**Background**

We rent tape libraries to data centres for backup and migration work. The units move from site to site, run day and night, and are repaired by travelling technicians. We need a new cartridge picker: the robot hand that rides on the library's lift, draws one LTO tape cartridge out of its slot, holds it during travel and pushes it into a drive or another slot. We expect to take 5,000 a year.

**Goals**

- Draw a cartridge wholly out of its slot, starting from rest in front of it, within 5 s.
- Overcome 8 N of steady friction, and 20 N over the last few millimetres of a detent.
- Keep its grip with the power off, against a 20 N pull on the cartridge.
- Accept a cartridge that arrives 1.5 mm low or 1.5 mm to either side.
- Read the barcode on the cartridge's near face, sense whether a cartridge is aboard, and find the library's reflective targets, which lie in the plane of those faces.
- Last 200,000 cartridge moves.
- Let one technician with a hand screwdriver change a worn gripping part in 20 minutes.

**Constraints**

- Cartridge: 102.0 mm wide, 105.4 mm long, 21.5 mm high, 0.2 kg. Each side has a grip notch 6 mm wide, 4.75 mm deep and 8.7 mm high, 14 to 20 mm behind the near face.
- Carrier face, underneath: four M3 screws on a 60 mm square round a 12 mm pilot. The near faces of stored cartridges stand 74.5 mm from the pilot's centre.
- Envelope: 155 mm wide, 220 mm long and 100 mm high, at every position of its moving parts.
- Mass: 500 g at most, without the cartridge.
- Supply: 12 V, 11 W at most, through a 12-way plug with 2 mm pitch. One line is the door interlock, which must stop all motion without software.
- Indoors, 10 to 35 °C, dry.

---

## What the cartridge asks for

All positions use one frame: x = 0 is the cartridge's centre line, y = 0 the picker's mouth, z = 0 the carrier face. The mouth stands 68.5 mm ahead of the pilot, which leaves 6 mm to the stored cartridges. To lie wholly inside the mouth, a cartridge has to move 6 + 105.4 = 111.4 mm. The hooks lose 0.8 mm before they bear on the notch, and I want it about 1 mm inside, so the working stroke is 113.5 mm, with 115 mm between the stops.

Two hooks share the 20 N pull, 10 N each. The steady 8 N and the 20 N detent size the reach drive.

## Over the roof, with hooks in the notches

| Choice | Option | At the brief's limits | Result |
|---|---|---|---|
| Carriage | In the tunnel, behind the cartridge | Motor and gears stack 34 mm high in a 24 mm tunnel. A higher tunnel loses its ceiling over the cartridge, and the greased rack lies under it | Out |
| | On the roof, fingers reaching down | Carriage tops out at 83.8 mm of 100 | Taken |
| Grip | Two friction pads | 20 / (2 × 0.3) = 33 N of squeeze, kept up without power | Out |
| | Hooks in the notches | 10 N each, no squeeze | Taken |
| Reach drive | Plain screw, 1.35 mm lead for the same speed, about 28% efficient | 2π × 4.5 × 0.28 / 1.35 = 5.9 N; 10 N needed | Out |
| | Rack and gears | 13.6 N from the same motor | Taken |

## A tunnel that is open on one side

The tray is 137 mm long. The left finger's shaft passes a slot in the deck, and the right one runs outside the deck's edge. That side is therefore open for the whole stroke, and a steel bracket at each end ties deck to floor.

The mouth is flared to 106.4 mm and its ramp starts low enough for a cartridge 2 mm down. From there the tunnel narrows to 0.6 mm of play a side at its waist.

## Reaching: 18.6 to 1 onto a rack

The motor is a 30 mm brushed can: 4.5 mN m at 3,600 rpm, 16 mN m at stall. The train is 20/10 × 30/10 × 31/10 = 18.6 to 1 at about 65%, onto a rack pinion of 4 mm pitch radius.

- Rated: 4.5 × 18.6 × 0.65 / 4 = 13.6 N at the carriage.
- At the bridge's 0.5 A limit, 11.4 mN m: 34.5 N.

The rail stands left of the centre, so the rack pushes 19 mm beside the load. A 20 N load makes 386 N mm of yaw, or 12 N at each end of a 31.5 mm guide. The load also acts 25 mm below the rack, which tips the carriage with about 500 N mm, or 16 N at each end of some 32 mm. Greased, at a friction of 0.1, the two cost 6 N, so about 78% arrives: 10.6 N steady and 27 N at the limit. At a friction of 0.2, only 8.7 and 22 N would be left.

At rated torque the carriage runs at 81 mm/s. It can reach 100 mm/s, but then only about 4 N is left for the cartridge.

Acetal shoes straddle the 14.2 mm rail with 0.1 mm a side, and a third runs on the deck's right edge. A toe under the spine's ledge and the side arm's hook under the deck keep the carriage down.

## Holding with the power off

The pull acts 4.5 mm inside each finger shaft, so 10 N tries to open the finger with 45 N mm. Fingers shut by a spring would let go once the pull beat the spring. Here a cam with two 5 mm cranks pushes 11 mm levers through links. Shut, it rests on a stop 6° past dead centre, where more pull presses it harder on the stop.

A spring between the lever tails takes up play and helps to open. With about 3 N of spring (to be measured), getting back over centre under full pull takes roughly 11 N mm. The second motor gives 4.5 × 50/10 × 48/12 × 0.8 = 72 N mm.

The hooks enter the notches by 3.7 mm. Open, they clear the cartridge by 2.4 mm a side, and a heel on each finger pushes the near face. The 3 mm finger shafts carry 10 N × 14.4 mm at the flat's end, 57 MPa.

## Pieces, and what 5,000 a year allows

| Pieces | Material | Process | What it asks of the shape |
|---|---|---|---|
| Tray, spine, corner post | PC | Injection moulding | Two long slides meet at the tunnel's waist, hence its taper; the rack is moulded in |
| Cover | PC-ABS | Injection moulding | Windows open along the draw |
| Carriage body, side arm, fingers, levers | PA6-GF30 | Injection moulding | Shaft bores in the body are cored small and reamed |
| Shoes, reach gear, rack pinion, cam, links, bumpers, cable clip | Acetal | Injection moulding | Gears gated on the hub or closed end, clear of the teeth |
| Three gear clusters | PA6 | Injection moulding | Hubs end 0.6 mm under the plate, to clear the gate mark |
| Motor pinions | Brass C360 | Turned, hobbed | Pressed on to a gauge |
| Brackets, motor plate | Steel DC01 | Stamped | Motor and axle holes punched together |
| Finger shafts | Stainless 303 | Turned, ground, milled | Flats carry the torque |
| Reach shaft, axles, pins | Steel C10C | Cold headed | Knurled where they are pressed in |
| Finger spring | Stainless 304 | Coiled | Open hooks |
| Label, strip, cable stiffener | PET | Die cut | Rounded corners |
| Five boards | FR4 | Etched, placed | |

Bought: motors, magnets, barcode scanner, sensors, connectors, flat cable, lead clip and fasteners.

## Wiring across the stroke

A flat cable with 20 cores rolls on edge between side board and carriage, in a loop of 8 mm radius. The loop moves half the stroke, and at the rear stop it ends 1 mm before the cable clip.

The side board carries the motor bridge, controller and 5 V converter. The interlock line drives the bridge's sleep pin directly. The host header, 12 ways at 2 mm, sits on a tail ahead of the mouth. A corner post with two bumpers stands at the rear left.

## Building it, and getting at the fingers

1. Fit the inserts and the mouth board to the tray.
2. Build and try the carriage on the bench.
3. Set it on the deck, slide the fingers onto their shafts from the mouth and clamp each with one screw.
4. Add side arm, cover, brackets, spine, side board and flat cable.

The right finger comes off after four screws: two in the cover, one in the arm, its own. The flat cable, taped along the cover's back, is peeled off first. The left one needs the side board and the spine off first, nine screws in all, with the flat cable and the mouth board's lead unplugged.

## Check against the brief

| Target | Verdict |
|---|---|
| Envelope 155 × 220 × 100 mm | Met: 141 × 199 × 88 mm. At the rear stop the carriage reaches back to y 159.5 mm |
| 500 g | Met by estimate: 430 g |
| Carrier face, cartridge distance | Met: four M3 inserts on a 60 mm square round a 12 mm pilot; 68.5 + 6 = 74.5 mm |
| 12 V, 11 W | Met by estimate: 9 W for both motors at their limits and about 1.2 W for logic make 10.2 W. The logic is to be measured; if it takes over 2 W, the motors must not run together |
| 8 N steady, 20 N detent | Met by calculation: 10.6 and 27 N while the guides are greased. At a friction of 0.2 the margin shrinks to a tenth, so worn guides are to be tested |
| 20 N pull, power off | Met by calculation for the grip; to be tested |
| 1.5 mm low or aside | The mouth takes 2 and 2.2 mm. At 1.5 mm aside, one finger has to push the cartridge back by about 0.9 mm as it shuts: to be tested |
| 5 s | About 4 s at 80 mm/s with slow ends; to be timed |
| Barcode, presence, targets | Sensors fitted; to be tested. The scanner looks out 41 mm above the cartridge's middle and 38 mm to its right, so the lift has to lower the picker to read its label. Whether it must also shift it sideways is to be worked out from the beam's width |
| Interlock | Cuts both motors in hardware; without a brake the carriage may run on, so its run-out is to be tested. If the buyer can't allow it, the open line must also brake the motor |
| 200,000 moves | To be tested; about 280 h of reach motor running, at 5 s for a pick and a place |
| 20-minute finger change | To be timed; the left one is doubtful, and needs driver holes through side board and spine if it takes too long |
| 10 to 35 °C | The tunnel's fit holds, as its width changes by under 0.2 mm; motor heat in steady duty is to be tested |
| 5,000 a year | Not shown: cavities, cycle times and assembly time are to be worked out |

Weak spots still open:

- The board's tail reaches 33 mm past the cartridge faces. It needs a free lane 12 mm wide on the left, and the lift has to draw the picker back before it moves sideways or swivels. The buyer has yet to agree to both.
- The reach has no brake, so a pull with the power off, or a jolt between sites, may slide the carriage, cartridge and all. Unless the buyer allows that, it needs a brake or latch.
- The end stops have no buffers; homing stays at 20 mm/s or less. A hit at full speed is to be calculated, and buffers added if the rims can't bear it.
- The 31-tooth wheel has the most highly stressed teeth, so the reach motor's current limit must not be raised. Their fatigue at that limit has to be calculated before release.

design.py (build123d, millimetres) builds the pieces and their assembly, and ends with product, the parts list, where each made piece names the folder of its shop programs. Its other words: bodies: what moves as one, the first standing still; joins: how the copies of a body hold; joints: a tree, each at 0 in the pose drawn; stops: copies that meet at the end of a range; loops: pins that close a linkage; couples: gears, screws, belts and cables; springs: their two ends; cables: drawn only; order: each copy with the way it comes from, and how far; show: about six seconds of the product at work; stands: false if it is held, hung or bolted down; mounted: what a wall, door or bench holds; slings: cloth or cord fast to two bodies; part_of: the larger machine; in_place: wound, tied or threaded where it sits; yearly: how many are made in a year; spec: the ratings, loads, sizes and flows of such a product; drives: what moves each axis; tools: tool points with their payload. Part 1 of 3:

FILE: design.py
"""Cartridge picker of a rack tape library: a tunnel tray, and on its deck a carriage with a reach drive and two hooked fingers."""
import math

from build123d import *


# ---- General
DRAFT = 0.6
LEAD_IN = 0.3
PLAY = 0.15  # on the diameter of moulded running fits
BOARD_T, BOARD_R = 1.6, 0.6
SCREW_D, PILOT_D, CLEAR_D, BOSS_D = 2.2, 1.75, 2.4, 5  # thread-forming screws
TIGHT, FILLED_SEAT = 0.04, 0.99  # a knurled pin's seat is so much smaller in plain plastic, and this share of it in glass-filled
PIN_D = 2  # axles and pins
PIN_SEAT_D, FILLED_SEAT_D = PIN_D - TIGHT, PIN_D * FILLED_SEAT
SLOT_TRAVEL = 1  # of the slots that take up the scatter between two mouldings

# ---- Tray: x = 0 is the cartridge's centre line, y = 0 the mouth
TRAY_L, TRAY_LEFT, DECK_RIGHT, FLOOR_RIGHT, CURB_FOOT_X = 137, -62.6, 51.3, 54, 50.5
SKIRT_Z, UNDER_Z, FLOOR_Z, RUNNER_Z, CURB_Z, CEILING_Z, DECK_Z = 2, 7.6, 9.5, 10, 11.7, 34, 37
LAND_Z, RIM_Z, RAIL_Z = 38.3, 39.5, 44
GUIDE_X, LANE_X, RUNNER_PITCH, RIB_W = 52.2, -60.9, 25, 1.6  # LTO cartridge: 1.2 of play a side at the mouth, 0.6 at the waist
TUNNEL_DRAFT = 0.53
MOUTH_X, RAMP_L, RAMP_KNEE, RAMP_ANGLE, CURB_Y = 53.2, 7.4, (2.4, 8), 30, 18  # takes a cartridge 2 low and 2.2 to one side, and so cuts into the tab
RAIL_X, RAIL_W, RAIL_WALL, RAIL_ENDS = -23.5, 14.2, 1.5, (1.2, 3.2)
GUIDE_RIB_X, LAND_X, BEAD_X = (34, 36.4), 45.3, -35.8
SLOT_X, SLOT_Y = (-58, -50.2), (7.5, TRAY_L - 7.5)
RIM_T, RIM_SPANS, RUN_OUT_X, RUN_OUT_L = 1.5, [(TRAY_LEFT, -35.5), (-1.6, LAND_X - 0.5)], (-36, -10), 2.5  # the shoes run out between the rear rims
EAR_W, EAR_X, EAR_Z, TAB_Z = 7, 61.6, 31, (2.75, 8.4)
DECK_FRONT = [(TRAY_LEFT, 0), (-50.5, 0), (-50.5, 1.5), (RAIL_X, 1.5), (RAIL_X, 5), (41, 5), (41, 0), (DECK_RIGHT, 0)]
DECK_RECESS = [(-14, 4), (32.5, 4), (19, 46), (3, 46)]
PIP_AT = (-49.4, 1)
MOUNT_PITCH, MOUNT_PILOT_D = 60, 12  # carrier face, four M3 round a pilot
MOUNTS = [(i * MOUNT_PITCH / 2, (TRAY_L + k * MOUNT_PITCH) / 2) for i in (-1, 1) for k in (-1, 1)]
SPRUE_AT, SPRUE_D, SPRUE_DRAFT = (-48, TRAY_L / 2), 4.4, 1.5  # the stub under the floor that the tray is filled through
BRACKET_T, BRACKET_R, BRACKET_X, BRACKET_SCREW_X = 0.91, 0.9, (52.7, 63.5), 57.3
BRACKET_H = LAND_Z - TAB_Z[0]
BRACKETS_Y = (EAR_W / 2, TRAY_L - EAR_W / 2)

# ---- Spine and side board; pairs are (y, z)
SIDE_X = -73.4  # the side board's inner face
SPINE_Y, SPINE_TOP, SPINE_WALL = (6, 130.5), 56, 2
SPINE_LOW_X, SPINE_HIGH_X, LEDGE_X, LEDGE_Z = -66.5, -60, -56.9, (44, 47.5)
NOSE_Y, NOSE_Z, NOSE_BOLT, NOSE_STEP, NUT_AF = -4, (9, 33.5), (1, 25.5), (-69.4, 12.4), 5.5
SPINE_SCREWS = [(y, z) for y in (26, 110) for z in (14, 29)]
SPINE_PEGS, SPINE_PEG_D, SPINE_CLEAR_D = [(36, 30), (119, 21)], 3, 2.6
SIDE_SCREWS = [(14, 47), (92, 47), (92, 10)]
SIDE_L, SIDE_TOP, TAIL_Y, TAIL_TOP = 98.5, 86, -39, 57
SIDE_OUTLINE = [(TAIL_Y, 8), (-6, 8), (-6, SKIRT_Z), (SIDE_L, SKIRT_Z), (SIDE_L, SIDE_TOP), (0, SIDE_TOP), (0, TAIL_TOP + 4), (-6, TAIL_TOP), (TAIL_Y, TAIL_TOP)]
TAIL_HOLE, HOST_AT, INDEX_AT = (-31.3, 39), (-24.5, 17), (93, 75.5)
INDEX_CLIPS, INDEX_CLIP_D = [(INDEX_AT[0] + y, INDEX_AT[1]) for y in (-1.9, 1.9)], 2.5  # the holes for the TCRT5000's two mounting clips
TEST_HOLES, TEST_HOLE_D = [(9.7 + 1.7 * k, 61.4 + 2 * k) for k in range(3)], 0.8
HOST_WAYS, HOST_PITCH = 12, 2
STRIP_SIZE, STRIP_AT, LABEL_SIZE, LABEL_AT = (28.5, 11), (-24, 51), (15.5, 7), (11, 76)
FILM_T, FILM_R = 0.25, 0.8

# ---- Corner post; pairs are (x, y) from its middle
POST_AT = (-69, 110)
POST_CORE_H, POST_H, COLUMN_D = 16, 25, 3.9
COLUMNS = [(x, y) for x in (-4.4, 4.4) for y in (-3.8, 3.8)]
BUMPERS, BUMPER_D, BUMPER_H, BUMPER_BORE, PEG_CRUSH = [(0, -3.4), (0, 3.8)], 4.8, 10, 2.4, 0.2
POST_SCREW_Y, POST_PEG_Y, POST_FOOT_L, POST_FOOT_T = 12, 7.5, 15.5, 2

# ---- Flat cable: 20 cores at 1.0, whose ends are the standard 21.0 x 0.30 with their stiffeners
FLEX_T, FLEX_END_T, FLEX_W, FLEX_Z, FLEX_R = 0.15, 0.3, 21, 73.3, 8
FLEX_SPARE = 1  # at the rear stop the loop ends so far before the clip, whose flare takes up the scatter of the cable's length
FLEX_STACK_Y = (44, 60)  # from here on it is slit along its middle, and the upper half lies on the lower
FLEX_SOCKET_Y, FLEX_SOCKET_L, FLEX_INSERT, FLEX_LIFT = 80.5, 5, 3.5, 0.6
CLIP_Y, CLIP_W, CLIP_BITE, CLIP_BARB, CLIP_BARB_W = 64, 6.5, 0.25, 0.5, 2  # behind the loop's travel
CLIP_HOLE = (CLIP_Y + CLIP_W - CLIP_BARB_W / 2, 75)
FLEX_END, STIFFENER_L, STIFFENER_T = FLEX_SOCKET_Y + FLEX_INSERT, 11.5, FLEX_END_T - FLEX_T

# ---- Carriage
REACH_OUT, REACH_IN = 31, 84  # to the stops
REACH_SLOT, REACH_STOWED = REACH_OUT - 1, 0.5 - REACH_IN  # where it works
FLEX_LOOP_Y = CLIP_Y - FLEX_SPARE - REACH_IN / 2
BODY_X, BODY_Y, BODY_Z, BODY_WALL = (-56.5, 53.8), (33, 67), (44.4, 46.2), 1.6
STOP_RIBS_X, EDGE_WEB_T = (-48, 41), 2
SLIDE_GAP, SKIRT_GAP, TOE_Z = 0.1, 0.5, (41, 43.8)
SHOE_D, SHOE_H = 4.4, 5.5
SHOE_Z = DECK_Z + SLIDE_GAP + SHOE_H
SHOE_SPAN, SHOE_PIN_L, SHOE_SEAT = 30, 10.5, 5.5  # between a shoe's two pins; a pin, and how much of it stands in the body
SHOE_INSET, SHOE_BOSS_D = 1, 6.2  # the front pin stands so far behind the nose's centre; each pin's boss
SHOE_L = SHOE_INSET + SHOE_SPAN + SLOT_TRAVEL / 2  # between the centres of its round ends
SHOE_OFFSET = RAIL_W / 2 - (SHOE_Z - CEILING_Z) * math.tan(math.radians(DRAFT)) + SLIDE_GAP + SHOE_D / 2  # from the rail's middle, clear of its drafted side
SHOES = [(RAIL_X - SHOE_OFFSET, 35, SHOE_Z), (RAIL_X + SHOE_OFFSET, 35, SHOE_Z), (47.8, 37.5, SHOE_Z + LAND_Z - DECK_Z)]  # nose's centre and top; the third runs on the land
SHOE_PINS = [((x, y + SHOE_INSET + along), z) for x, y, z in SHOES for along in (0, SHOE_SPAN)]
PLATE_Z, PLATE_T, PLATE_BEND_R = 59.8, 1.21, 1.2
PLATE_TOP = PLATE_Z + PLATE_T
FLAG_X, FLAG_Y, FLAG_TOP = -61, (67, 73), 78  # the index flag, bent up from the motor plate
FLAG_ROOT = FLAG_X + PLATE_T + PLATE_BEND_R
PLATE_OUTLINE = [(-57, FLAG_Y[0], 0.6), (-57, 31.2, 3.3), (-50.5, 31.2, 3), (-48.5, 32.3, 3), (-16, 32.3, 3), (-13, 29.3, 3), (17, 29.3, 3), (23, 37, 3), (23, FLAG_Y[1], 3),
                 (13, FLAG_Y[1], 3), (9, 67, 3), (-40, 67, 3), (-44, FLAG_Y[1], 3)]  # with corner radii; the flag closes it
PLATE_SCREWS = [(-53.5, 34.8), (-21.9, 48.2)]
LUG_T, LUG_L, LUG_TURN = 0.3, 5.5, -30
COVER_SCREWS = [(-50, 69), (19, 69)]
COVER_X, COVER_Y, COVER_TOP, COVER_WALL = (-57.3, 52), (30, 65.7), 81, 1.4
COVER_BEVEL, COVER_EDGE_R, COVER_CORNER_R, COVER_FOOT_T = (60, 75), 2.5, 3, 1.6
COVER_SKIRT_X, COVER_SKIRT_R, COVER_NOTCHES_Y = (-27, 23.1), (4, 7), (37, 58.3)
ARM_W, ARM_Z, ARM_HOOK_Z, BLADE_L = 7, (51.7, 54), (30, 33.2), 24
ARM_PROFILE = [(-18.5, ARM_Z[0]), (3.6, ARM_Z[0]), (3.6, 49.5), (5, 49.5), (5, ARM_HOOK_Z[1]), (-4.5, ARM_HOOK_Z[1]), (-5, ARM_HOOK_Z[1] - 0.5), (-5, ARM_HOOK_Z[0]),
               (6, ARM_HOOK_Z[0]), (6, 17), (8.8, 17), (8.8, 31), (7.4, 34), (7.4, ARM_Z[1]), (-18.5, ARM_Z[1])]  # (x from the right finger's shaft, z)

# ---- Motors and gears: involute, 20 degrees; pinions shifted by +SHIFT, wheels by -SHIFT
MOTOR_D, MOTOR_H, MOTOR_BOSS_D, MOTOR_SHAFT_D, MOTOR_HOLES, MOTOR_HOLE_ANGLE = 30, 17.5, 6.4, 2.5, 17, 45
REACH_MOTOR, GRIP_MOTOR = (-40.5, 47), (-3.3, 47)
MOTORS = [(REACH_MOTOR, -52), (GRIP_MOTOR, 50)]  # place, and the way that the terminals face
TERMINALS_Z = (7, 14)
MODULE, RACK_MODULE, PRESSURE_ANGLE, SHIFT, BACKLASH = 0.5, 0.8, 20, 0.4, 0.05
PINION_ROOT, WHEEL_ROOT = 0.4, 0.6  # root radii in modules; a pinion's leaves room for its wheel's broad tips
MOTOR_TEETH, REACH_TEETH, RACK_TEETH, CAM_TEETH = 10, 31, 10, 48
REACH_LARGE, REACH_SMALL, GRIP_LARGE, GRIP_SMALL = 30, 10, 50, 12  # the clusters' teeth
INPUT_LARGE, INPUT_SMALL = 20, 10  # the reach drive's first cluster, behind the front wall
REACH_AXIS, CAM_AXIS, REACH_CLUSTER_ANGLE = (-23.6, 37.5), (0, 53), 167
RACK_X = REACH_AXIS[0] + RACK_MODULE * (RACK_TEETH / 2 + SHIFT)  # pitch line
GATE_ROOM = 0.6  # the gears ride on their lower hubs; the gate's vestige on the upper one, 0.5 at most, clears the plate
HUB_D, HUB_Z = 4.2, (BODY_Z[1] + 0.1, PLATE_Z - GATE_ROOM)
INPUT_WHEEL_Z, CLUSTER_WHEEL_Z, REACH_WHEEL_Z, RACK_PINION_Z = (56.5, 59), (53.3, 55.8), (49.5, 52.7), (37.6, 44.2)
GRIP_WHEEL_Z, CAM_Z = (54, 57.5), (46.6, 49.6)
RING_D, RING_Z = 13.2, 49.1  # the rim under the reach gear, level with the reach clusters' seats
REACH_SHAFT_Z, REACH_NECK_D, REACH_HUB_D, REACH_BEARING_D = (38.5, 60.5), 2.6, 4.35, 6.5
PINIONS_Z, PINION_L, PINION_BORE = (INPUT_WHEEL_Z[0], GRIP_WHEEL_Z[0]), 3.2, MOTOR_SHAFT_D - 0.02  # pressed on to a gauge
AXLE_L, SHORT_AXLE_L, AXLE_KNURL, AXLE_TOP = 20, 16, 4, PLATE_TOP - 0.1
AXLE_Z, SHORT_AXLE_Z = AXLE_TOP - AXLE_L, AXLE_TOP - SHORT_AXLE_L
REACH_MAGNET_Z, GRIP_MAGNET_Z, MAGNET_H = 50, 79.6, 2.5  # each is flush with its shaft's end

# ---- Fingers and their linkage
FINGER_X, FINGER_Y = 53.5, 42
FINGER_Z, HOOK_H = (13.5, 29.8), 4
# LTO grip notch: 6 wide, 4.75 deep and 8.7 high, 14 to 20 from the rear face. Open, the heels swing to 18.0 ahead of the shafts and bear on that face;
# the hooks then swing in 1.2 past the notch's near wall (1.9 with their chamfers), and shut 0.8 from it and 2.2 from the far one. Open, they clear the cartridge by 2.4 a side.
HEEL_X, HEEL_Y, HOOK_X, HOOK_Y, HOOK_T, HOOK_CHAMFER = -9.5, -16.5, -6.2, -32.8, 3, 0.6
FINGER_OUTLINE = [(-1.9, 0), (-1.9, HOOK_Y - 0.3), (HOOK_X + HOOK_CHAMFER, HOOK_Y), (HOOK_X, HOOK_Y - HOOK_CHAMFER), (HOOK_X, HOOK_Y - HOOK_T + HOOK_CHAMFER),
                  (HOOK_X + HOOK_CHAMFER, HOOK_Y - HOOK_T), (-0.9, HOOK_Y - HOOK_T), (-0.1, HOOK_Y - 1.6), (2.1, 0)]
HEEL_OUTLINE = [(HEEL_X, HEEL_Y), (-1, HEEL_Y), (-1, HEEL_Y + 3.5), (HEEL_X, HEEL_Y + 2)]
SHAFT_D, SHAFT_FLAT, SHAFT_GRIP, SHAFT_COLLAR, SHAFT_TIGHT = 3, 2.5, (8, 4.3), 1.3, 0.03
FINGER_HUB_D, FINGER_BOSS_D, SHAFT_BEARING_D = 6.2, 6.4, 5.9
FORK_Z, FORK_L, FORK_NUT_X = FINGER_Z[1] - SHAFT_GRIP[0], 5.2, 7
FINGER_SCREW_AT, DRIVER_HOLE_D = (2.7, 24.5), 5.5  # the screw passes just behind the shaft: (y from it, z)
LEVER_Z = 46.4
SHAFT_BEARINGS_Z = (ARM_HOOK_Z[0], LAND_Z + 0.4)  # lower ends: the left one reaches through the deck's slot
SHAFT_Z = FORK_Z - SHAFT_COLLAR
SHAFT_L = LEVER_Z + SHAFT_GRIP[1] - SHAFT_Z
LEVER_L, LEVER_TAIL = CAM_AXIS[1] - FINGER_Y, 20
CRANK_R, GRIP_TURN, PAST_CENTRE, CAM_STOP_R, CAM_STOP_D = 5, 51, 6, 8, 3
LINK_L, LINK_W, LINK_EYE_D, LINK_T, LINK_Z = FINGER_X - CRANK_R, 3.4, 5, 2, CAM_Z[1] + 0.1
LINK_PIN_D, LINK_PIN_L, LINK_PIN_TIP, LINK_PIN_HEAD = 2.8, LINK_T + 0.2, 2.8, (4, 0.8)  # the journal's shoulder stops the press, and leaves the link 0.2 of end play
SPRING_D, SPRING_WIRE, SPRING_STRETCH, SPRING_Z = 2.4, 0.4, 17, 51.6
SPRING_PIN_D, SPRING_PIN_L, SPRING_PIN_SEAT, SPRING_PIN_HEAD = 1.5, 5.7, 3.1, (2.8, 0.6)  # the spring's hooks are 1.6 inside
SPRING_PIN_Z = SPRING_Z + SPRING_D / 2 + 0.1
SPRING_L, SPRING_Y = 2 * FINGER_X + SPRING_PIN_D, FINGER_Y + LEVER_TAIL  # inside the hooks

# ---- Small boards
HUB_BOARD_X, HUB_BOARD_Y, HUB_BOARD_Z = (24.6, 52), (30, 75.5), ARM_Z[1]
HUB_BOARD_TOP, HUB_BOARD_MID = HUB_BOARD_Z + BOARD_T, sum(HUB_BOARD_X) / 2
ARM_SCREW = (HUB_BOARD_MID, FINGER_Y)
HUB_BOARD_SCREWS = [(42.3, 34), (HUB_BOARD_MID, 72.2), ARM_SCREW]
HEADERS = [(28.1, 37), (48.5, 37)]  # reach lead, grip lead
SCANNER_SIZE, SCANNER_AT = (21.6, 15.5, 11.8), (HUB_BOARD_MID, 52.2)
SCANNER_HOLES = [(x, 5.4) for x in (-7.5, 7.5)]  # M1.6
SCANNER_SCREWS = [(SCANNER_AT[0] + x, SCANNER_AT[1] + y) for x, y in SCANNER_HOLES]
SCANNER_FLEX_W, SCANNER_SOCKET_AT = 4.5, (HUB_BOARD_MID, 62.2)  # 8 ways at 0.5
TAIL_SOCKET_AT, SOCKET_H, SOCKET_FLOOR = (HUB_BOARD_MID, COVER_Y[1] + 0.05 + FLEX_END_T / 2), 4.2, 1
GRIP_HOME_X = 45  # the sensor reads a hole in the right link
GRIP_BOARD_X, GRIP_BOARD_Y, GRIP_BOARD_NECK, GRIP_BOARD_TOP = 13.5, (33, 58.2), (35, 56.7), 82.5
TENONS_Y, TENON_W, TENON_SLOT = (37.5, 53.5), 4, (3.8, BOARD_T + 0.2)
PICKUP_Z, GRIP_HEADER_AT, GRIP_LEAD_Y = 80.4, (42.5, 70), 55
REACH_BOARD_X, REACH_BOARD_Y, REACH_BOARD_T = (-47.5, -36.2), (42.8, 65.2), 1
REACH_BOARD_SCREW, REACH_HEADER_AT = (-43.5, 54), (-39.6, 61)
MOUTH_BOARD_X, MOUTH_BOARD_Y, MOUTH_BOARD_Z = (31.5, 58.6), (10.4, 28), 1.8
MOUTH_TONGUE = (48.5, 3)  # the board's front part, which reaches the skirt
MOUTH_BOARD_TOP = MOUTH_BOARD_Z + BOARD_T
MOUTH_SCREWS = [(47.5, 13.8), (35, 24.5)]
PRESENCE_AT, MOUTH_HEADER_AT = (46, 23), (35, 15)
CALIBRATION_AT, LAMP_AT = (42, 4.3), (37.8, 4.3)  # under the board: they look out below the skirt, at targets 8.5 away
LEAD_Y, LEAD_Z, LEAD_CLIP_X = MOUTH_HEADER_AT[1], 5.4, -15  # the mouth lead's way under the floor
PLUG_7, PLUG_4, PLUG_SEAT, PLUG_TIGHT = (10.5, 3.85, 6.5), (5, 1.9, 4.75), 1.5, 0.04  # plug bodies, the header floor that they stop on, and their friction fit
PLUG_PITCH = 1.25

ADD, CUT = Mode.ADD, Mode.SUBTRACT
BASE = (Align.CENTER, Align.CENTER, Align.MIN)


# ---- Features. Outlines are (x, y) along Z, (y, z) along X and (x, z) along Y.
def level(axis, at):
    return {"X": Plane.YZ.offset(at), "Y": Plane.XZ.offset(-at), "Z": Plane.XY.offset(at)}[axis]


def pull(face, start, end, mode=ADD, axis="Z", draft=DRAFT):
    """Extrudes a sketch from one level to another; draft narrows it toward the end."""
    if not draft:
        return extrude(level(axis, start) * face, amount=(start - end) if axis == "Y" else (end - start), mode=mode)
    narrowed = Face(face.face().outer_wire().offset_2d(-abs(end - start) * math.tan(math.radians(draft)), Kind.INTERSECTION))
    return loft([level(axis, start) * face, level(axis, end) * narrowed], ruled=True, mode=mode)


def outline(points, r=0):
    turning = sum(a[0] * b[1] - a[1] * b[0] for a, b in zip(points, [*points[1:], points[0]]))
    with BuildSketch() as sketch:
        Polygon(*(points if turning > 0 else points[::-1]), align=None)
        if r:
            fillet(sketch.vertices(), r)
    return sketch.sketch


def rounded(points):
    """An outline whose corners (u, v, r) have each a radius of their own."""
    with BuildSketch() as sketch:
        add(outline([point[:2] for point in points]))
        for u, v, r in points:
            if r:
                fillet(sketch.vertices().sort_by_distance((u, v, 0))[0], r)
    return sketch.sketch


def corners(u, v):
    return [(u[0], v[0]), (u[1], v[0]), (u[1], v[1]), (u[0], v[1])]


def about(middle, width):
    return middle - width / 2, middle + width / 2


def polar(centre, r, angle):
    return centre[0] + r * math.cos(math.radians(angle)), centre[1] + r * math.sin(math.radians(angle))


def prism(points, start, end, mode=ADD, axis="Z", draft=DRAFT, r=0):
    return pull(outline(points, r), start, end, mode, axis, draft)


def block(u, v, start, end, mode=ADD, axis="Z", draft=DRAFT, r=0):
    return prism(corners(u, v), start, end, mode, axis, draft, r)


def turned(places, profile, mode=ADD, axis="Z"):
    """Revolves a profile of (radius, level) about each place."""
    way = -1 if axis == "Y" else 1
    points = [(r, way * h) for r, h in [(0, profile[0][1]), *profile, (0, profile[-1][1])]]
    solid = revolve(Plane.XZ * outline(points), Axis.Z, mode=Mode.PRIVATE)
    return add([level(axis, 0) * Pos(*place) * solid for place in places], mode=mode)


def bosses(places, d, start, end, mode=ADD, axis="Z", draft=DRAFT, lead=0):
    tip = d / 2 - abs(end - start) * math.tan(math.radians(draft))
    nose = [(tip, end - math.copysign(lead, end - start)), (tip - lead, end)] if lead else [(tip, end)]
    return turned(places, [(d / 2, start), *nose], mode, axis)


def holes(places, d, start, end, axis="Z", lead=LEAD_IN):
    """Straight holes with a lead-in at the start."""
    mouth = [(d / 2 + lead, start), (d / 2, start + math.copysign(lead, end - start))] if lead else [(d / 2, start)]
    return turned(places, [*mouth, (d / 2, end)], CUT, axis)


def slots(places, d, start, end, axis="Z", turn=0, lead=LEAD_IN):
    """Holes drawn out by SLOT_TRAVEL along turn, with a lead-in at the start."""
    steps = [(d + 2 * lead, start), (d, start + math.copysign(lead, end - start))] if lead else [(d, start)]
    for place in places:
        sections = []
        for width, height in [*steps, (d, end)]:
            with BuildSketch(level(axis, height)) as section, Locations(place):
                SlotCenterToCenter(SLOT_TRAVEL, width, rotation=turn)
            sections.append(section.sketch)
        loft(sections, ruled=True, mode=CUT)


def axle_bore(bottom, land, top):
    """A gear's bore: a straight land, from which it opens toward both ends."""
    r, slope = (PIN_D + PLAY) / 2, math.tan(math.radians(DRAFT))
    low, high = r + (land[0] - bottom) * slope, r + (top - land[1]) * slope
    turned([(0, 0)], [(low + LEAD_IN, bottom), (low, bottom + LEAD_IN), (r, land[0]), (r, land[1]), (high, top)], CUT)


def shaft_seat(start, end):
    """The D hole that grips a finger shaft."""
    with BuildSketch() as seat:
        Circle((SHAFT_D - SHAFT_TIGHT) / 2)
        with Locations((SHAFT_FLAT - SHAFT_TIGHT / 2, 0)):
            Rectangle(SHAFT_D, SHAFT_D, mode=CUT)
    pull(seat.sketch, start, end, CUT, draft=0)
    turned([(0, 0)], [(SHAFT_D / 2 + LEAD_IN, start), (SHAFT_D / 2 - 0.6, start + math.copysign(0.5, end - start))], CUT)


def gear(teeth, shift, module=MODULE, less=0):
    """A spur gear's section with one tooth on +x; less comes off all round."""
    angle = math.radians(PRESSURE_ANGLE)
    pitch = module * teeth / 2
    base, root, tip = pitch * math.cos(angle), pitch + module * (shift - 1.25) - less, pitch + module * (shift + 1) - less
    half_tooth = (module * (math.pi / 2 + 2 * shift * math.tan(angle)) - BACKLASH - 2 * less / math.cos(angle)) / (2 * pitch)
    blend = module * (PINION_ROOT if shift > 0 else WHEEL_ROOT)
    heel = math.sqrt((root + blend) ** 2 - blend**2)  # where the root radius meets the flank

    def half(r):
        roll = math.acos(min(base / r, 1))
        return half_tooth + math.tan(angle) - angle - math.tan(roll) + roll

    def point(r, tooth, side):
        aside = half(r) if r > root else half(heel) + math.asin(blend / (root + blend))
        return polar((0, 0), r, 360 * tooth / teeth + side * math.degrees(aside))

    foot = max(base, heel)
    with BuildSketch() as section:
        with BuildLine(mode=Mode.PRIVATE) as tooth:
            for side in (-1, 1):
                RadiusArc(point(root, 0, side), point(heel, 0, side), -side * blend)
                if foot > heel:
                    Line(point(heel, 0, side), point(foot, 0, side))
                ThreePointArc(*(point(r, 0, side) for r in (foot, 0.55 * foot + 0.45 * tip, tip)))
            Line(point(tip, 0, -1), point(tip, 0, 1))
            Line(point(root, 0, 1), point(root, 1, -1))
        add(Face(Wire([edge.rotate(Axis.Z, 360 * k / teeth) for k in range(teeth) for edge in tooth.edges()])))
    return section.sketch


def drafted_gear(teeth, shift, module, span):
    """Wide teeth, which thin toward their lower end."""
    less = (span[1] - span[0]) * math.tan(math.radians(DRAFT))
    loft([level("Z", z) * gear(teeth, shift, module, off) for z, off in zip(span, (less, 0))], ruled=True)


def between(a, teeth_a, b, teeth_b):
    """The axle of a cluster that meshes with the gears at a and b, to the right of the line from a to b; teeth are each mesh's sum."""
    ra, rb, apart = MODULE * teeth_a / 2, MODULE * teeth_b / 2, math.dist(a, b)
    return polar(a, ra, bearing(a, b) - math.degrees(math.acos((ra**2 + apart**2 - rb**2) / (2 * ra * apart))))


def bearing(a, b):
    return math.degrees(math.atan2(b[1] - a[1], b[0] - a[0]))


def meshed(a, turn_a, teeth_a, b, teeth_b):
    """The turn at which the gear at b lies in mesh with the gear at a."""
    line = bearing(a, b)
    return line + 180 + 180 / teeth_b - (turn_a - line) * teeth_a / teeth_b


REACH_CLUSTER = polar(REACH_AXIS, MODULE * (REACH_SMALL + REACH_TEETH) / 2, REACH_CLUSTER_ANGLE)
INPUT_CLUSTER = between(REACH_MOTOR, MOTOR_TEETH + INPUT_LARGE, REACH_CLUSTER, INPUT_SMALL + REACH_LARGE)
GRIP_CLUSTER = between(GRIP_MOTOR, MOTOR_TEETH + GRIP_LARGE, CAM_AXIS, GRIP_SMALL + CAM_TEETH)
AXLES, SHORT_AXLES = [GRIP_CLUSTER, CAM_AXIS], [REACH_CLUSTER, INPUT_CLUSTER]
SHAFTS = [(-FINGER_X, FINGER_Y), (FINGER_X, FINGER_Y)]
BEARINGS = [*[(place, bottom, BODY_Z[1]) for place, bottom in zip(SHAFTS, SHAFT_BEARINGS_Z)], (REACH_AXIS, BODY_Z[0], REACH_WHEEL_Z[0] - 0.1)]  # reamed: place, lower and upper end
DRIVER_HOLE = (FINGER_Y + FINGER_SCREW_AT[0], FINGER_SCREW_AT[1])
MOTOR_SCREWS = [polar(at, MOTOR_HOLES / 2, turn + MOTOR_HOLE_ANGLE + k) for at, turn in MOTORS for k in (0, 180)]


# ---- Frame
def mouth_flare():
    """The ramp that lifts a cartridge onto the runners, between sides that close in on the guides."""
    knee_y, knee_z = RAMP_KNEE
    top = knee_z + (RAMP_L - knee_y) * math.tan(math.radians(RAMP_ANGLE))
    with BuildPart() as flare:
        prism([(0, SKIRT_Z + 1), RAMP_KNEE, (RAMP_L, top), (RAMP_L, CEILING_Z - 0.2), (0, CEILING_Z)], -MOUTH_X, MOUTH_X, axis="X", draft=0)
        prism([(-MOUTH_X, 0), (MOUTH_X, 0), (GUIDE_X - 0.2, RAMP_L), (0.2 - GUIDE_X, RAMP_L)], 0, CEILING_Z, Mode.INTERSECT, draft=0)
    return flare.part


def tunnel_half(end):
    """The room from one end of the tunnel to its waist, with the gap between that end's ear and tab."""
    inward = 1 if end == 0 else -1
    flare = mouth_flare()
    floor = [(LANE_X, FLOOR_Z)]
    for x, top in ((-GUIDE_X - RIB_W / 2, CURB_Z), *[(k * RUNNER_PITCH, RUNNER_Z) for k in (-1, 0, 1)]):
        left, right = about(x, RIB_W)
        floor += [(left, FLOOR_Z), (left, top), (right, top), (right, FLOOR_Z)]
    section = outline([*floor, (GUIDE_X, FLOOR_Z), (GUIDE_X, CEILING_Z), (LANE_X, CEILING_Z)])
    with BuildPart() as room:
        with BuildSketch(level("Y", end)):
            add(section)
        with BuildSketch(level("Y", TRAY_L / 2)):
            add(section)
            offset(amount=-TRAY_L / 2 * math.tan(math.radians(TUNNEL_DRAFT)), kind=Kind.INTERSECTION)
        loft(ruled=True)
        block((CURB_FOOT_X + 0.5, EAR_X + 2), (TAB_Z[1], EAR_Z), end, end + inward * (EAR_W + 0.5), axis="Y")
        if end == 0:
            add(flare)
            block((LANE_X + 0.5, -GUIDE_X), (CEILING_Z - 1, CEILING_Z + 1.3), 0, SLOT_Y[0] - 1.6, axis="Y")  # cores out the corner's stop
    return room.part


def make_tray():
    rail = about(RAIL_X, RAIL_W)
    rooms = [tunnel_half(end) for end in (0, TRAY_L)]
    with BuildPart() as tray:
        # floor, left wall, deck and right curb
        block((TRAY_LEFT, DECK_RIGHT), (0, TRAY_L), UNDER_Z, CURB_Z + 1, draft=0)
        block((TRAY_LEFT, SLOT_X[0]), (0, TRAY_L), UNDER_Z, DECK_Z, draft=0)
        prism([*DECK_FRONT, (DECK_RIGHT, TRAY_L), (TRAY_LEFT, TRAY_L)], CEILING_Z - 1, DECK_Z, draft=0)
        prism([(CURB_FOOT_X, CURB_Y + 7), (FLOOR_RIGHT - 1, CURB_Y), (FLOOR_RIGHT, CURB_Y), (FLOOR_RIGHT, TRAY_L - CURB_Y), (CURB_FOOT_X, TRAY_L - CURB_Y)], UNDER_Z, CURB_Z + 0.6)
        block((LAND_X, DECK_RIGHT), (0, TRAY_L), DECK_Z, LAND_Z, draft=0)
        prism([(DECK_RIGHT, CEILING_Z - 1), (DECK_RIGHT, LAND_Z), (DECK_RIGHT - 0.1, LAND_Z)], 0, TRAY_L, CUT, "Y", 0)
        # ears and tabs for the brackets
        for y in BRACKETS_Y:
            block((CURB_FOOT_X, EAR_X), about(y, EAR_W), EAR_Z - 0.5, LAND_Z)
            for z in (TAB_Z[0], TAB_Z[1] + 0.5):
                block((CURB_FOOT_X - 1.2, EAR_X), about(y, EAR_W - 0.2), UNDER_Z, z, r=1.8)
        # skirts and ribs under the floor
        prism([(0, SKIRT_Z), (2, SKIRT_Z), (RAMP_KNEE[0] + 1.8, UNDER_Z - 1), (RAMP_KNEE[0] + 3.5, UNDER_Z), (0, UNDER_Z)], TRAY_LEFT, DECK_RIGHT, axis="X", draft=0)
        prism([(TRAY_L, SKIRT_Z), (TRAY_L - RIB_W, SKIRT_Z), (TRAY_L - 2, UNDER_Z), (TRAY_L, UNDER_Z)], TRAY_LEFT, DECK_RIGHT, axis="X", draft=0)
        prism([(TRAY_LEFT, SKIRT_Z), (TRAY_LEFT + RIB_W, SKIRT_Z), (LANE_X, UNDER_Z), (TRAY_LEFT, UNDER_Z)], 0, TRAY_L, axis="Y", draft=0)
        for x, y in (MOUNTS[0], MOUNTS[-1]):
            block(about(x, RIB_W), (1.5, TRAY_L - 1), UNDER_Z, SKIRT_Z)
            block((TRAY_LEFT + 1, FLOOR_RIGHT - 0.5), about(y, RIB_W), UNDER_Z, SKIRT_Z)
        block((TRAY_LEFT - 1, MOUTH_BOARD_X[0]), about(LEAD_Y, 6), SKIRT_Z, UNDER_Z, CUT)
        bosses(MOUNTS, 8, UNDER_Z, 0)
        holes(MOUNTS, 4, 0, UNDER_Z - 0.6)
        bosses([(0, TRAY_L / 2)], MOUNT_PILOT_D + 3.6, UNDER_Z, 0)
        turned([(0, TRAY_L / 2)], [(MOUNT_PILOT_D / 2 + 0.6, 0), (MOUNT_PILOT_D / 2 + 0.1, 0.5), (MOUNT_PILOT_D / 2, UNDER_Z)], CUT)
        bosses([SPRUE_AT], SPRUE_D, UNDER_Z, 0, draft=SPRUE_DRAFT)
        bosses([PIP_AT], 1.8, SKIRT_Z, 0, lead=LEAD_IN)
        bosses(MOUTH_SCREWS, BOSS_D, UNDER_Z, MOUTH_BOARD_TOP)
        holes(MOUTH_SCREWS, PILOT_D, MOUTH_BOARD_TOP, UNDER_Z + 1.2)
        add(rooms, mode=CUT)
        # windows: cartridge sensor, the driver's way to the left finger's screw, and the finger's slot
        block(about(PRESENCE_AT[0], 7.6), about(PRESENCE_AT[1], 7.6), UNDER_Z, CURB_Z, CUT)
        bosses([DRIVER_HOLE], DRIVER_HOLE_D, TRAY_LEFT, SLOT_X[0], CUT, "X")
        block(SLOT_X, SLOT_Y, DECK_Z, CEILING_Z - 2, CUT, r=0.8)
        prism(DECK_RECESS, DECK_Z, DECK_Z - 0.5, CUT, draft=0)
        # rail with its rack
        block(rail, (0, TRAY_L), CEILING_Z, RAIL_Z)
        pitch, lean = math.pi * RACK_MODULE, math.tan(math.radians(PRESSURE_ANGLE))
        root, tip, half = RACK_X + 1.25 * RACK_MODULE, RACK_X - RACK_MODULE, pitch / 4 - 2 * BACKLASH
        front, rear = RAIL_ENDS[0], TRAY_L - RAIL_ENDS[1]
        trough = [(root, front)]
        for k in range(-round(REACH_OUT / pitch) - 1, round(REACH_IN / pitch) + 2):
            y = REACH_AXIS[1] + (k + 0.5) * pitch
            trough += [(x, y + side * (half + (x - RACK_X) * lean)) for x, side in ((root, -1), (tip, -1), (tip, 1), (root, 1))]
        trough += [(root, rear), (rail[0] + RAIL_WALL, rear), (rail[0] + RAIL_WALL, front)]
        prism(trough, RAIL_Z, DECK_Z, CUT)
        # guide rib, the bead that keeps the grease from the slot, and the rims that stop the carriage
        block(GUIDE_RIB_X, (5.5, TRAY_L - 1), DECK_Z, RAIL_Z, r=1)
        block(about(BEAD_X, 1), (2, TRAY_L - RIM_T), DECK_Z, DECK_Z + 0.25, draft=0)
        block((TRAY_LEFT, DECK_FRONT[1][0]), (0, SPINE_Y[0] - 0.2), DECK_Z, RIM_Z, draft=0)
        block((SPINE_HIGH_X + 0.2, DECK_FRONT[1][0]), (0, SLOT_Y[0]), DECK_Z, RIM_Z, draft=0)
        block((LAND_X, DECK_RIGHT - 0.1), (0, BODY_Y[0] - REACH_OUT), LAND_Z, RIM_Z, draft=0)
        block(RUN_OUT_X, (CEILING_Z, DECK_Z), TRAY_L, TRAY_L + RUN_OUT_L, axis="Y")
        for span in RIM_SPANS:
            block(span, (TRAY_L - RIM_T, TRAY_L), DECK_Z, RIM_Z, draft=0)
        # fixings for the brackets and the spine
        holes([(BRACKET_SCREW_X, y) for y in BRACKETS_Y], PILOT_D, LAND_Z, EAR_Z - 1)
        holes([(BRACKET_SCREW_X, y) for y in BRACKETS_Y], PILOT_D, TAB_Z[0], TAB_Z[1] + 1)
        bosses(SPINE_SCREWS, BOSS_D, TRAY_LEFT, SPINE_LOW_X, axis="X")
        holes(SPINE_SCREWS, PILOT_D, SPINE_LOW_X, SPINE_LOW_X + 5.05, "X")
        block((0, 4), (NOSE_BOLT[1] - 6.5, NOSE_BOLT[1] - NUT_AF / 2 - 0.1), TRAY_LEFT, SPINE_LOW_X + 0.3, axis="X")  # the lug that keeps the tail's nut from turning
        bosses(SPINE_PEGS, SPINE_PEG_D, TRAY_LEFT, SPINE_LOW_X - SPINE_WALL, axis="X", lead=0.5)
    return tray.part


def spine_pins():
    """The holes for the corner post's screw and peg"""
    with BuildPart() as pins:
        bosses([(POST_AT[0], POST_AT[1] + POST_SCREW_Y)], PILOT_D, SPINE_TOP + 1, SPINE_TOP - 5.1, draft=0)
        bosses([(POST_AT[0], POST_AT[1] + POST_PEG_Y)], 2.1, SPINE_TOP + 1, SPINE_TOP - 3, draft=0)
    return pins.part


def make_spine():
    pins = spine_pins()
    inside = (SPINE_Y[0] + SPINE_WALL, SPINE_Y[1] - SPINE_WALL)
    step = DECK_Z + 0.1
    low, high = SPINE_LOW_X - SPINE_WALL, SPINE_HIGH_X - SPINE_WALL
    with BuildPart() as spine:
        block(SPINE_Y, (SKIRT_Z, SPINE_TOP + 0.05), SIDE_X, SPINE_HIGH_X, axis="X", r=1)
        block((0, TRAY_L), (0, step), SPINE_HIGH_X, TRAY_LEFT - 0.2, CUT, "X")
        block(inside, (0, step - 0.1), TRAY_LEFT, SPINE_LOW_X, CUT, "X")
        block((SPINE_Y[0] + 0.5, SPINE_Y[1] - 0.5), LEDGE_Z, SPINE_HIGH_X, LEDGE_X, axis="X", r=1.5)
        # nose that backs the board's tail
        block((NOSE_Y, inside[0]), NOSE_Z, SIDE_X, SPINE_LOW_X, axis="X", r=1)
        block((NOSE_Y - 0.6, NOSE_Y + 1), (23, 32), SIDE_X, low, axis="X")
        block((NOSE_Y - 1, SPINE_Y[0] + 0.05), (0, NOSE_STEP[1]), SIDE_X, NOSE_STEP[0], CUT, "X")
        block((NOSE_Y + SPINE_WALL, SPINE_Y[0]), (NOSE_STEP[1] + SPINE_WALL, NOSE_BOLT[1] - 4), SIDE_X, low, CUT, "X")
        block((NOSE_Y + SPINE_WALL, SPINE_Y[0]), (NOSE_BOLT[1] + 3.6, NOSE_Z[1] - SPINE_WALL), SIDE_X, low, CUT, "X")
        holes([NOSE_BOLT], 3.4, SIDE_X, SPINE_LOW_X, "X")
        # room for the board's parts
        block(inside, (SKIRT_Z + SPINE_WALL, step + 4), SIDE_X, low, CUT, "X")
        block(inside, (step + SPINE_WALL, SPINE_TOP - SPINE_WALL), SIDE_X, high, CUT, "X")
        for y, z in SIDE_SCREWS:
            bosses([(y, z)], BOSS_D, high if z > step else low, SIDE_X, axis="X")
            bosses([(y, z)], PILOT_D + 0.05, SIDE_X, (high if z > step else low) + 0.7, CUT, "X")
        # the front peg locates it and the rear one, in a slot, clocks it; the rear screws pass slots too
        holes(SPINE_PEGS[:1], SPINE_PEG_D, SPINE_LOW_X, low, "X", 0)
        slots(SPINE_PEGS[1:], SPINE_PEG_D, SPINE_LOW_X, low, "X", bearing(*SPINE_PEGS), 0)
        holes(SPINE_SCREWS[:2], SPINE_CLEAR_D, SPINE_LOW_X, low, "X", 0)
        slots(SPINE_SCREWS[2:], SPINE_CLEAR_D, SPINE_LOW_X, low, "X", lead=0)
        block(about(LEAD_Y, 9), (0, LEAD_Z + 3), SIDE_X, SPINE_LOW_X, CUT, "X")
        # seat of the corner post
        block(about(POST_AT[1] + POST_SCREW_Y, 4.4), (SPINE_TOP - 6.3, SPINE_TOP - 1), high, POST_AT[0] - 2.4, axis="X")
        add(pins, mode=CUT)
    return spine.part


def make_corner_post():
    with BuildPart() as post:
        block(about(0, 8.4), about(0, 10.6), 0, POST_CORE_H)
        block(about(0, 4.4), about(0, 6.6), 0, POST_CORE_H - 2, CUT, r=0.8)
        # hexagonal pegs, whose corners crush in the bumpers
        with BuildSketch(level("Z", POST_CORE_H)), Locations(*BUMPERS):
            RegularPolygon((BUMPER_BORE + PEG_CRUSH) / 2, 6)
        pegs = extrude(amount=3, mode=Mode.PRIVATE)
        add([peg.chamfer(LEAD_IN, None, peg.edges().group_by(Axis.Z)[-1]) for peg in pegs.solids()])
        # foot and gussets
        block(about(0, 8.8), (4, POST_FOOT_L), 0, POST_FOOT_T, r=0.5)
        for x in (-3.4, 3.4):
            loft([outline(corners(about(x, 1.7), (4.5, POST_FOOT_L))), Pos(Z=POST_CORE_H - 4) * outline(corners(about(x, 1.3), (4.5, 7)))], ruled=True)
        for x in (0.8, 4.6):
            loft([outline(corners(about(x, 1.6), (-8, -4.5))), Pos(Z=POST_CORE_H - 1) * outline(corners(about(x, 1.2), (-6, -4.5)))], ruled=True)
        loft([outline(corners((5, 7.6), about(4, 1.8))), Pos(Z=POST_H - 3) * outline(corners((5, 6.5), about(4, 1.2)))], ruled=True)
        bosses(COLUMNS, COLUMN_D, 0, POST_H, lead=0.6)
        bosses([(0, POST_PEG_Y)], 2, 0, -1.8, lead=LEAD_IN)
        holes([(0, POST_SCREW_Y)], CLEAR_D, POST_FOOT_T, 0, lead=0)
    return post.part


def make_post_bumper():
    with BuildPart() as bumper:
        bosses([(0, 0)], BUMPER_D, 0, BUMPER_H)
        fillet(bumper.edges().sort_by(Axis.Z)[-1], 1.4)
        holes([(0, 0)], BUMPER_BORE, 0, BUMPER_H - 2)
    return bumper.part


def make_bracket():
    """Origin: the screws' axis, on the inside of the lower flange."""
    tip, back = (x - BRACKET_SCREW_X for x in BRACKET_X)
    with BuildPart() as bracket:
        with BuildSketch(Plane.XZ) as section:
            add(outline(corners((tip, back), (-BRACKET_T, BRACKET_H + BRACKET_T))))
            add(outline(corners((tip, back - BRACKET_T), (0, BRACKET_H))), mode=CUT)
            inner, outer = section.vertices().group_by(Axis.X)[1:]
            fillet(outer, BRACKET_R + BRACKET_T)
            fillet(section.vertices().filter_by_position(Axis.X, inner[0].X - 0.01, inner[0].X + 0.01), BRACKET_R)
        extrude(amount=EAR_W / 2, both=True)
        holes([(0, 0)], CLEAR_D, -BRACKET_T, BRACKET_H + BRACKET_T, lead=0)
    return bracket.part


def make_cable_clip():
    """Origin: the side board's top inner edge. The sprung outer leg squeezes board and cable against the long one, which is flared where the cable rolls off it."""
    jaw, root, pad = FLEX_T + 0.05, -BOARD_T - 0.2, CLIP_BITE - BOARD_T
    foot, (heel, catch) = FLEX_Z - FLEX_W / 2 - SIDE_TOP, about(CLIP_HOLE[1] - SIDE_TOP, 2)
    with BuildPart() as clip:
        prism([(jaw, foot), (jaw + 1.8, foot), (jaw + 1.8, 1.5), (root - 1.3, 1.5), (root - 1.3, heel - 1.6), (pad - 0.8, heel - 1.6),
               (pad, heel), (pad, catch), (root, catch + 3), (root, 0), (jaw, 0)], CLIP_W, 0, axis="Y")
        prism([(jaw, 0), (jaw + 0.75, 0), (jaw, 3.8)], foot, 0, CUT, draft=0)
        prism([(pad - 0.5, heel), (pad, heel), (pad + CLIP_BARB, catch - 0.8), (pad + CLIP_BARB, catch), (pad - 0.5, catch)], CLIP_W, CLIP_W - CLIP_BARB_W, axis="Y", draft=0)
    return clip.part


def film(size, thickness=FILM_T):
    with BuildPart() as sheet:
        block(about(0, size[0]), about(0, size[1]), 0, thickness, draft=0, r=FILM_R)
    return sheet.part


def make_label():
    return film(LABEL_SIZE)


def make_tail_strip():
    return film(STRIP_SIZE)


def make_cable_stiffener():
    return film((STIFFENER_L, FLEX_W), STIFFENER_T)

# ---- Carriage
def make_carriage_body():
    under, floor = BODY_Z
    front, rear = (BODY_Y[0], BODY_Y[0] + BODY_WALL), (BODY_Y[1] - BODY_WALL, BODY_Y[1])
    on_deck, on_land, over_rim = DECK_Z + SKIRT_GAP, LAND_Z + SKIRT_GAP, RIM_Z + 0.2
    right = HUB_BOARD_X[1]
    with BuildPart() as body:
        block(BODY_X, BODY_Y, under, floor)
        # front wall, stepped round the gears and under the board; rear wall
        for span, top in (((-53, -42.5), PLATE_Z), ((-43, -34), 52), ((-13, -3), PLATE_Z), ((-3.5, 3.5), 49), ((3, 16), 53), ((15.5, right + 1), 48.5), ((32, 45), HUB_BOARD_Z)):
            block(span, front, under, top)
        block((right + 0.2, BODY_X[1]), (BODY_Y[0], FINGER_Y - 4.2), under, 66)
        for span, top in (((BODY_X[0], -9), PLATE_Z), ((9, 23), PLATE_Z), ((22, right), HUB_BOARD_Z)):
            block(span, rear, under, top)
        for x in (-42.8, -12.2):
            bosses([(x, BODY_Y[0] + 0.3)], 2.4, under, PLATE_Z)
        block((3, 14.6), (BODY_Y[0] - 0.8, front[1]), under, 49.4)
        block(about(CAM_AXIS[0], 17), (CAM_AXIS[1] + 9, BODY_Y[1] + 3), floor, under, CUT, r=2)  # thumb notch at the cam's rim
        # skirts, which clear the deck; the ribs that meet its stops; the toe under the ledge
        for span, z in (((DECK_FRONT[1][0] + 0.5, -36), on_deck), ((-11, GUIDE_RIB_X[0] - 0.5), on_deck), ((GUIDE_RIB_X[1] + 0.5, LAND_X - 0.5), on_deck), ((LAND_X - 2, right), on_land),
                        ((BODY_X[0], -49), TOE_Z[0])):
            block(span, front, under, z)
        for x in STOP_RIBS_X:
            block(about(x, BODY_WALL), (BODY_Y[0], TRAY_L - RIM_T - REACH_IN), under, on_deck)
        block((BODY_X[0], STOP_RIBS_X[0]), about(SLOT_Y[0] + REACH_OUT + BODY_WALL / 2, BODY_WALL), under, on_deck)
        block((BODY_X[0], BODY_X[0] + BODY_WALL), BODY_Y, under, TOE_Z[0])
        block((SPINE_HIGH_X + 0.5, BODY_X[0] + 1), BODY_Y, TOE_Z[1], TOE_Z[0])
        # the right finger's bearing stands in a web along the floor's edge, and on a pad
        block((BODY_X[1] - EDGE_WEB_T, BODY_X[1]), BODY_Y, under, over_rim)
        pad = [(right, FINGER_Y - 7), (FINGER_X + 2.9, FINGER_Y - 2), (FINGER_X + 2.9, FINGER_Y + 2), (right, FINGER_Y + 9)]
        prism(pad, under, floor)
        # bearings: finger shafts, and the reach shaft inside the gear's rim
        bosses([REACH_AXIS], RING_D, under, RING_Z)
        bosses([REACH_AXIS], RING_D - 2.8, RING_Z, floor, CUT)
        bosses([REACH_AXIS], REACH_BEARING_D, under, BEARINGS[2][2])
        bosses(SHAFTS, SHAFT_BEARING_D, under, floor)
        for place, bottom in zip(SHAFTS, SHAFT_BEARINGS_Z):
            bosses([place], SHAFT_BEARING_D, under, bottom)
        # seats of the axles and the shoes' pins, tied to their neighbours
        bosses(AXLES, SHOE_D, under, AXLE_Z - 1)
        bosses(SHORT_AXLES, SHOE_D, under, SHORT_AXLE_Z - 1)
        bosses(SHORT_AXLES, SHOE_D, under, RING_Z)
        for (x, y), z in SHOE_PINS:
            with BuildSketch(level("Z", under)):
                SlotCenterPoint((x, y), (x, y - SHOE_INSET), SHOE_D - 0.3)
            extrude(amount=z - under, taper=DRAFT)
            bosses([(x, y)], SHOE_BOSS_D, under, z + SHOE_SEAT + 1)
        for (x, y, _), side in zip(SHOES, (1, -1)):
            block((x, x + side * 4), about(y + SHOE_INSET + 0.5, 3.6), under, RING_Z)
        # screw bosses, and the channel that clocks the side arm
        bosses(PLATE_SCREWS + COVER_SCREWS, BOSS_D, under, PLATE_Z)
        bosses(HUB_BOARD_SCREWS[:2], BOSS_D, under, HUB_BOARD_Z)
        block(about(HUB_BOARD_MID, 2.4), (BODY_Y[1] - 1, HUB_BOARD_SCREWS[1][1]), under, HUB_BOARD_Z - 2)
        bosses([ARM_SCREW], BOSS_D, under, ARM_Z[0])
        block(about(47, BODY_WALL), about(FINGER_Y, ARM_W + 2), under, ARM_Z[0])
        for side in (-1, 1):
            block((42, 49), about(FINGER_Y + side * (ARM_W + BODY_WALL) / 2, BODY_WALL), under, HUB_BOARD_Z - 0.3)
        bosses([REACH_BOARD_SCREW], BOSS_D, under, over_rim + 0.2)
        for place, bottom, top in BEARINGS:
            holes([place], SHAFT_D + PLAY, top, bottom)
        holes(PLATE_SCREWS, PILOT_D, PLATE_Z, PLATE_Z - 6)
        bosses(COVER_SCREWS, PILOT_D + 0.05, PLATE_Z, PLATE_Z - 7.3, CUT)
        bosses(PLATE_SCREWS[1:] + COVER_SCREWS, CLEAR_D, under, PLATE_Z - 8.5, CUT)
        holes(HUB_BOARD_SCREWS[:2], PILOT_D, HUB_BOARD_Z, HUB_BOARD_Z - 5.6)
        holes([ARM_SCREW], PILOT_D, ARM_Z[0], under + 1.1)
        holes([REACH_BOARD_SCREW], PILOT_D, floor, RIM_Z)
        holes(AXLES, FILLED_SEAT_D, floor, AXLE_Z)
        holes(SHORT_AXLES, FILLED_SEAT_D, RING_Z, SHORT_AXLE_Z)
        # a shoe's pin passes its narrow pad freely, and is gripped in the floor and the boss
        for place, z in SHOE_PINS:
            holes([place], PIN_D + PLAY, z, under - 0.1)
            holes([place], FILLED_SEAT_D, under - 0.1, z + SHOE_SEAT, lead=PLAY / 2)
        # the slot that ends the cam's turn
        with BuildSketch(level("Z", under)):
            with BuildLine(mode=Mode.PRIVATE):
                swing = CenterArc(CAM_AXIS, CAM_STOP_R, -90 - GRIP_TURN / 2, GRIP_TURN + PAST_CENTRE)
            SlotArc(swing, CAM_STOP_D + 0.3)
        extrude(amount=floor - under, mode=CUT)
    return body.part


def make_guide_shoe():
    """Stands on the deck and runs along the rail, so that only acetal bears on the tray. Origin: its top, at the nose's centre. Its length is"""
    front, rear = SHOE_INSET, SHOE_INSET + SHOE_SPAN
    with BuildPart() as shoe:
        with BuildSketch():
            SlotCenterPoint((0, SHOE_L / 2), (0, 0), SHOE_D)
        extrude(amount=-SHOE_H, taper=DRAFT)
        chamfer(shoe.edges().group_by(Axis.Z)[0], 0.4)
        block(about(0, 1.6), (front + SHOE_D / 2, rear - (SHOE_D + SLOT_TRAVEL) / 2), 0, 1.6 - SHOE_H, CUT, r=0.6)
        # it is pressed on the front pin; the rear one, between the flanks of a slot, keeps it in line
        holes([(0, front)], PIN_SEAT_D, 0, -SHOE_H)
        slots([(0, rear)], PIN_SEAT_D, 0, -SHOE_H, turn=90)
    return shoe.part


def arm_fork(bottom):
    """The slot in the side arm's hook that takes the finger shaft."""
    with BuildPart() as fork:
        with BuildSketch(level("Z", bottom)):
            SlotCenterPoint((-3.5, 0), (0, 0), SHAFT_D + PLAY)
        extrude(amount=ARM_HOOK_Z[1] + 0.5 - bottom)
    return fork.part


def make_side_arm():
    """Hangs round the deck's open edge: its hook keeps the carriage down and is the right finger shaft's lower bearing. Origin: on that shaft."""
    fork = arm_fork(ARM_HOOK_Z[0])
    with BuildPart() as arm:
        with BuildSketch(mode=Mode.PRIVATE) as side:
            add(outline(ARM_PROFILE))
            fillet(side.vertices().group_by(Axis.Y)[-1].sort_by(Axis.X)[-1], 3)
        for y in about(0, ARM_W):
            pull(side.sketch, 0, y, axis="Y")
        # blade that guards the open finger
        loft([level("Y", y) * outline(corners(x, z)) for y, x, z in ((0, (3.6, 7.6), (17.5, 29.6)), (-BLADE_L, (5.5, 7.3), (18.5, 29)))], ruled=True)
        holes([(ARM_SCREW[0] - FINGER_X, 0)], CLEAR_D, ARM_Z[1], ARM_Z[0], lead=0)
        add(fork, mode=CUT)
    return arm.part


def plate_flat(left):
    """The plate's outline, with the flag's strip running out to x = left."""
    return [*PLATE_OUTLINE, (left, FLAG_Y[1], 0), (left, FLAG_Y[0], 0)]


def make_motor_plate():
    with BuildPart() as plate:
        with BuildSketch():
            add(rounded(plate_flat(FLAG_ROOT)))
            for places, d in [*plate_holes(), ([REACH_AXIS], REACH_HUB_D + PLAY)]:
                with Locations(*places):
                    Circle(d / 2, mode=CUT)
            with Locations(*[(GRIP_BOARD_X + BOARD_T / 2, y) for y in TENONS_Y]):
                SlotCenterToCenter(*TENON_SLOT, rotation=90, mode=CUT)
        extrude(amount=PLATE_T)
        inside, top = FLAG_X + PLATE_T, FLAG_TOP - PLATE_Z
        flag = [(FLAG_ROOT + 0.5, 0, 0), (FLAG_ROOT + 0.5, PLATE_T, 0), (inside, PLATE_T, PLATE_BEND_R), (inside, top, 0), (FLAG_X, top, 0), (FLAG_X, 0, PLATE_BEND_R + PLATE_T)]
        pull(rounded(flag), *FLAG_Y, axis="Y", draft=0)
    return plate.part


def plate_holes():
    return [([REACH_MOTOR, GRIP_MOTOR], MOTOR_BOSS_D + 0.1), (MOTOR_SCREWS, 2.2), (PLATE_SCREWS + COVER_SCREWS, CLEAR_D), (AXLES + SHORT_AXLES, PIN_D + 0.1)]


def cover_hull(wall):
    """The cover's outer body; with a wall, the room inside it."""
    x, y, top = (COVER_X[0] + wall, COVER_X[1] - wall), (COVER_Y[0] + wall, COVER_Y[1] - wall), COVER_TOP - wall
    with BuildPart() as hull:
        pull(rounded([(u, v, COVER_CORNER_R - wall if v == y[1] else 0) for u, v in corners(x, y)]), PLATE_TOP, top)
        fillet(hull.edges().group_by(Axis.Z)[-1].sort_by(Axis.Y)[0], COVER_EDGE_R - wall)
        prism([(COVER_BEVEL[0] - 0.4 * wall, top), (y[1], COVER_BEVEL[1] - 0.4 * wall), (y[1], top)], *COVER_X, CUT, "X", 0)
    return hull.part


def cover_notch():
    """The cover's skirt is cut back over the carriage board, for the scanner's beam and the plugs."""
    with BuildPart() as notch:
        block((COVER_SKIRT_X[1], COVER_X[1] + 2), (COVER_Y[0] - 2, FINGER_Y + 2), PLATE_TOP, 69.5)
    return notch.part


def cover_reliefs():
    """What shapes the front skirt's lower edge: its two round corners and a notch."""
    with BuildPart() as reliefs:
        with BuildSketch(mode=Mode.PRIVATE) as side:
            for x, inward, r in zip(COVER_SKIRT_X, (1, -1), COVER_SKIRT_R):
                add(outline(corners((x - inward, x + inward * r), (PLATE_TOP, PLATE_TOP + r - 0.5))))
                with Locations((x + inward * (r + 0.2), PLATE_TOP + r)):
                    Circle(r, mode=CUT)
            add(outline([(7.8, PLATE_TOP), (10.7, PLATE_TOP), (10.3, PLATE_TOP + 2.6), (8, PLATE_TOP + 5)]))
        pull(side.sketch, COVER_Y[0] - 1, COVER_Y[0] + COVER_WALL + 1, axis="Y", draft=0)
    return reliefs.part
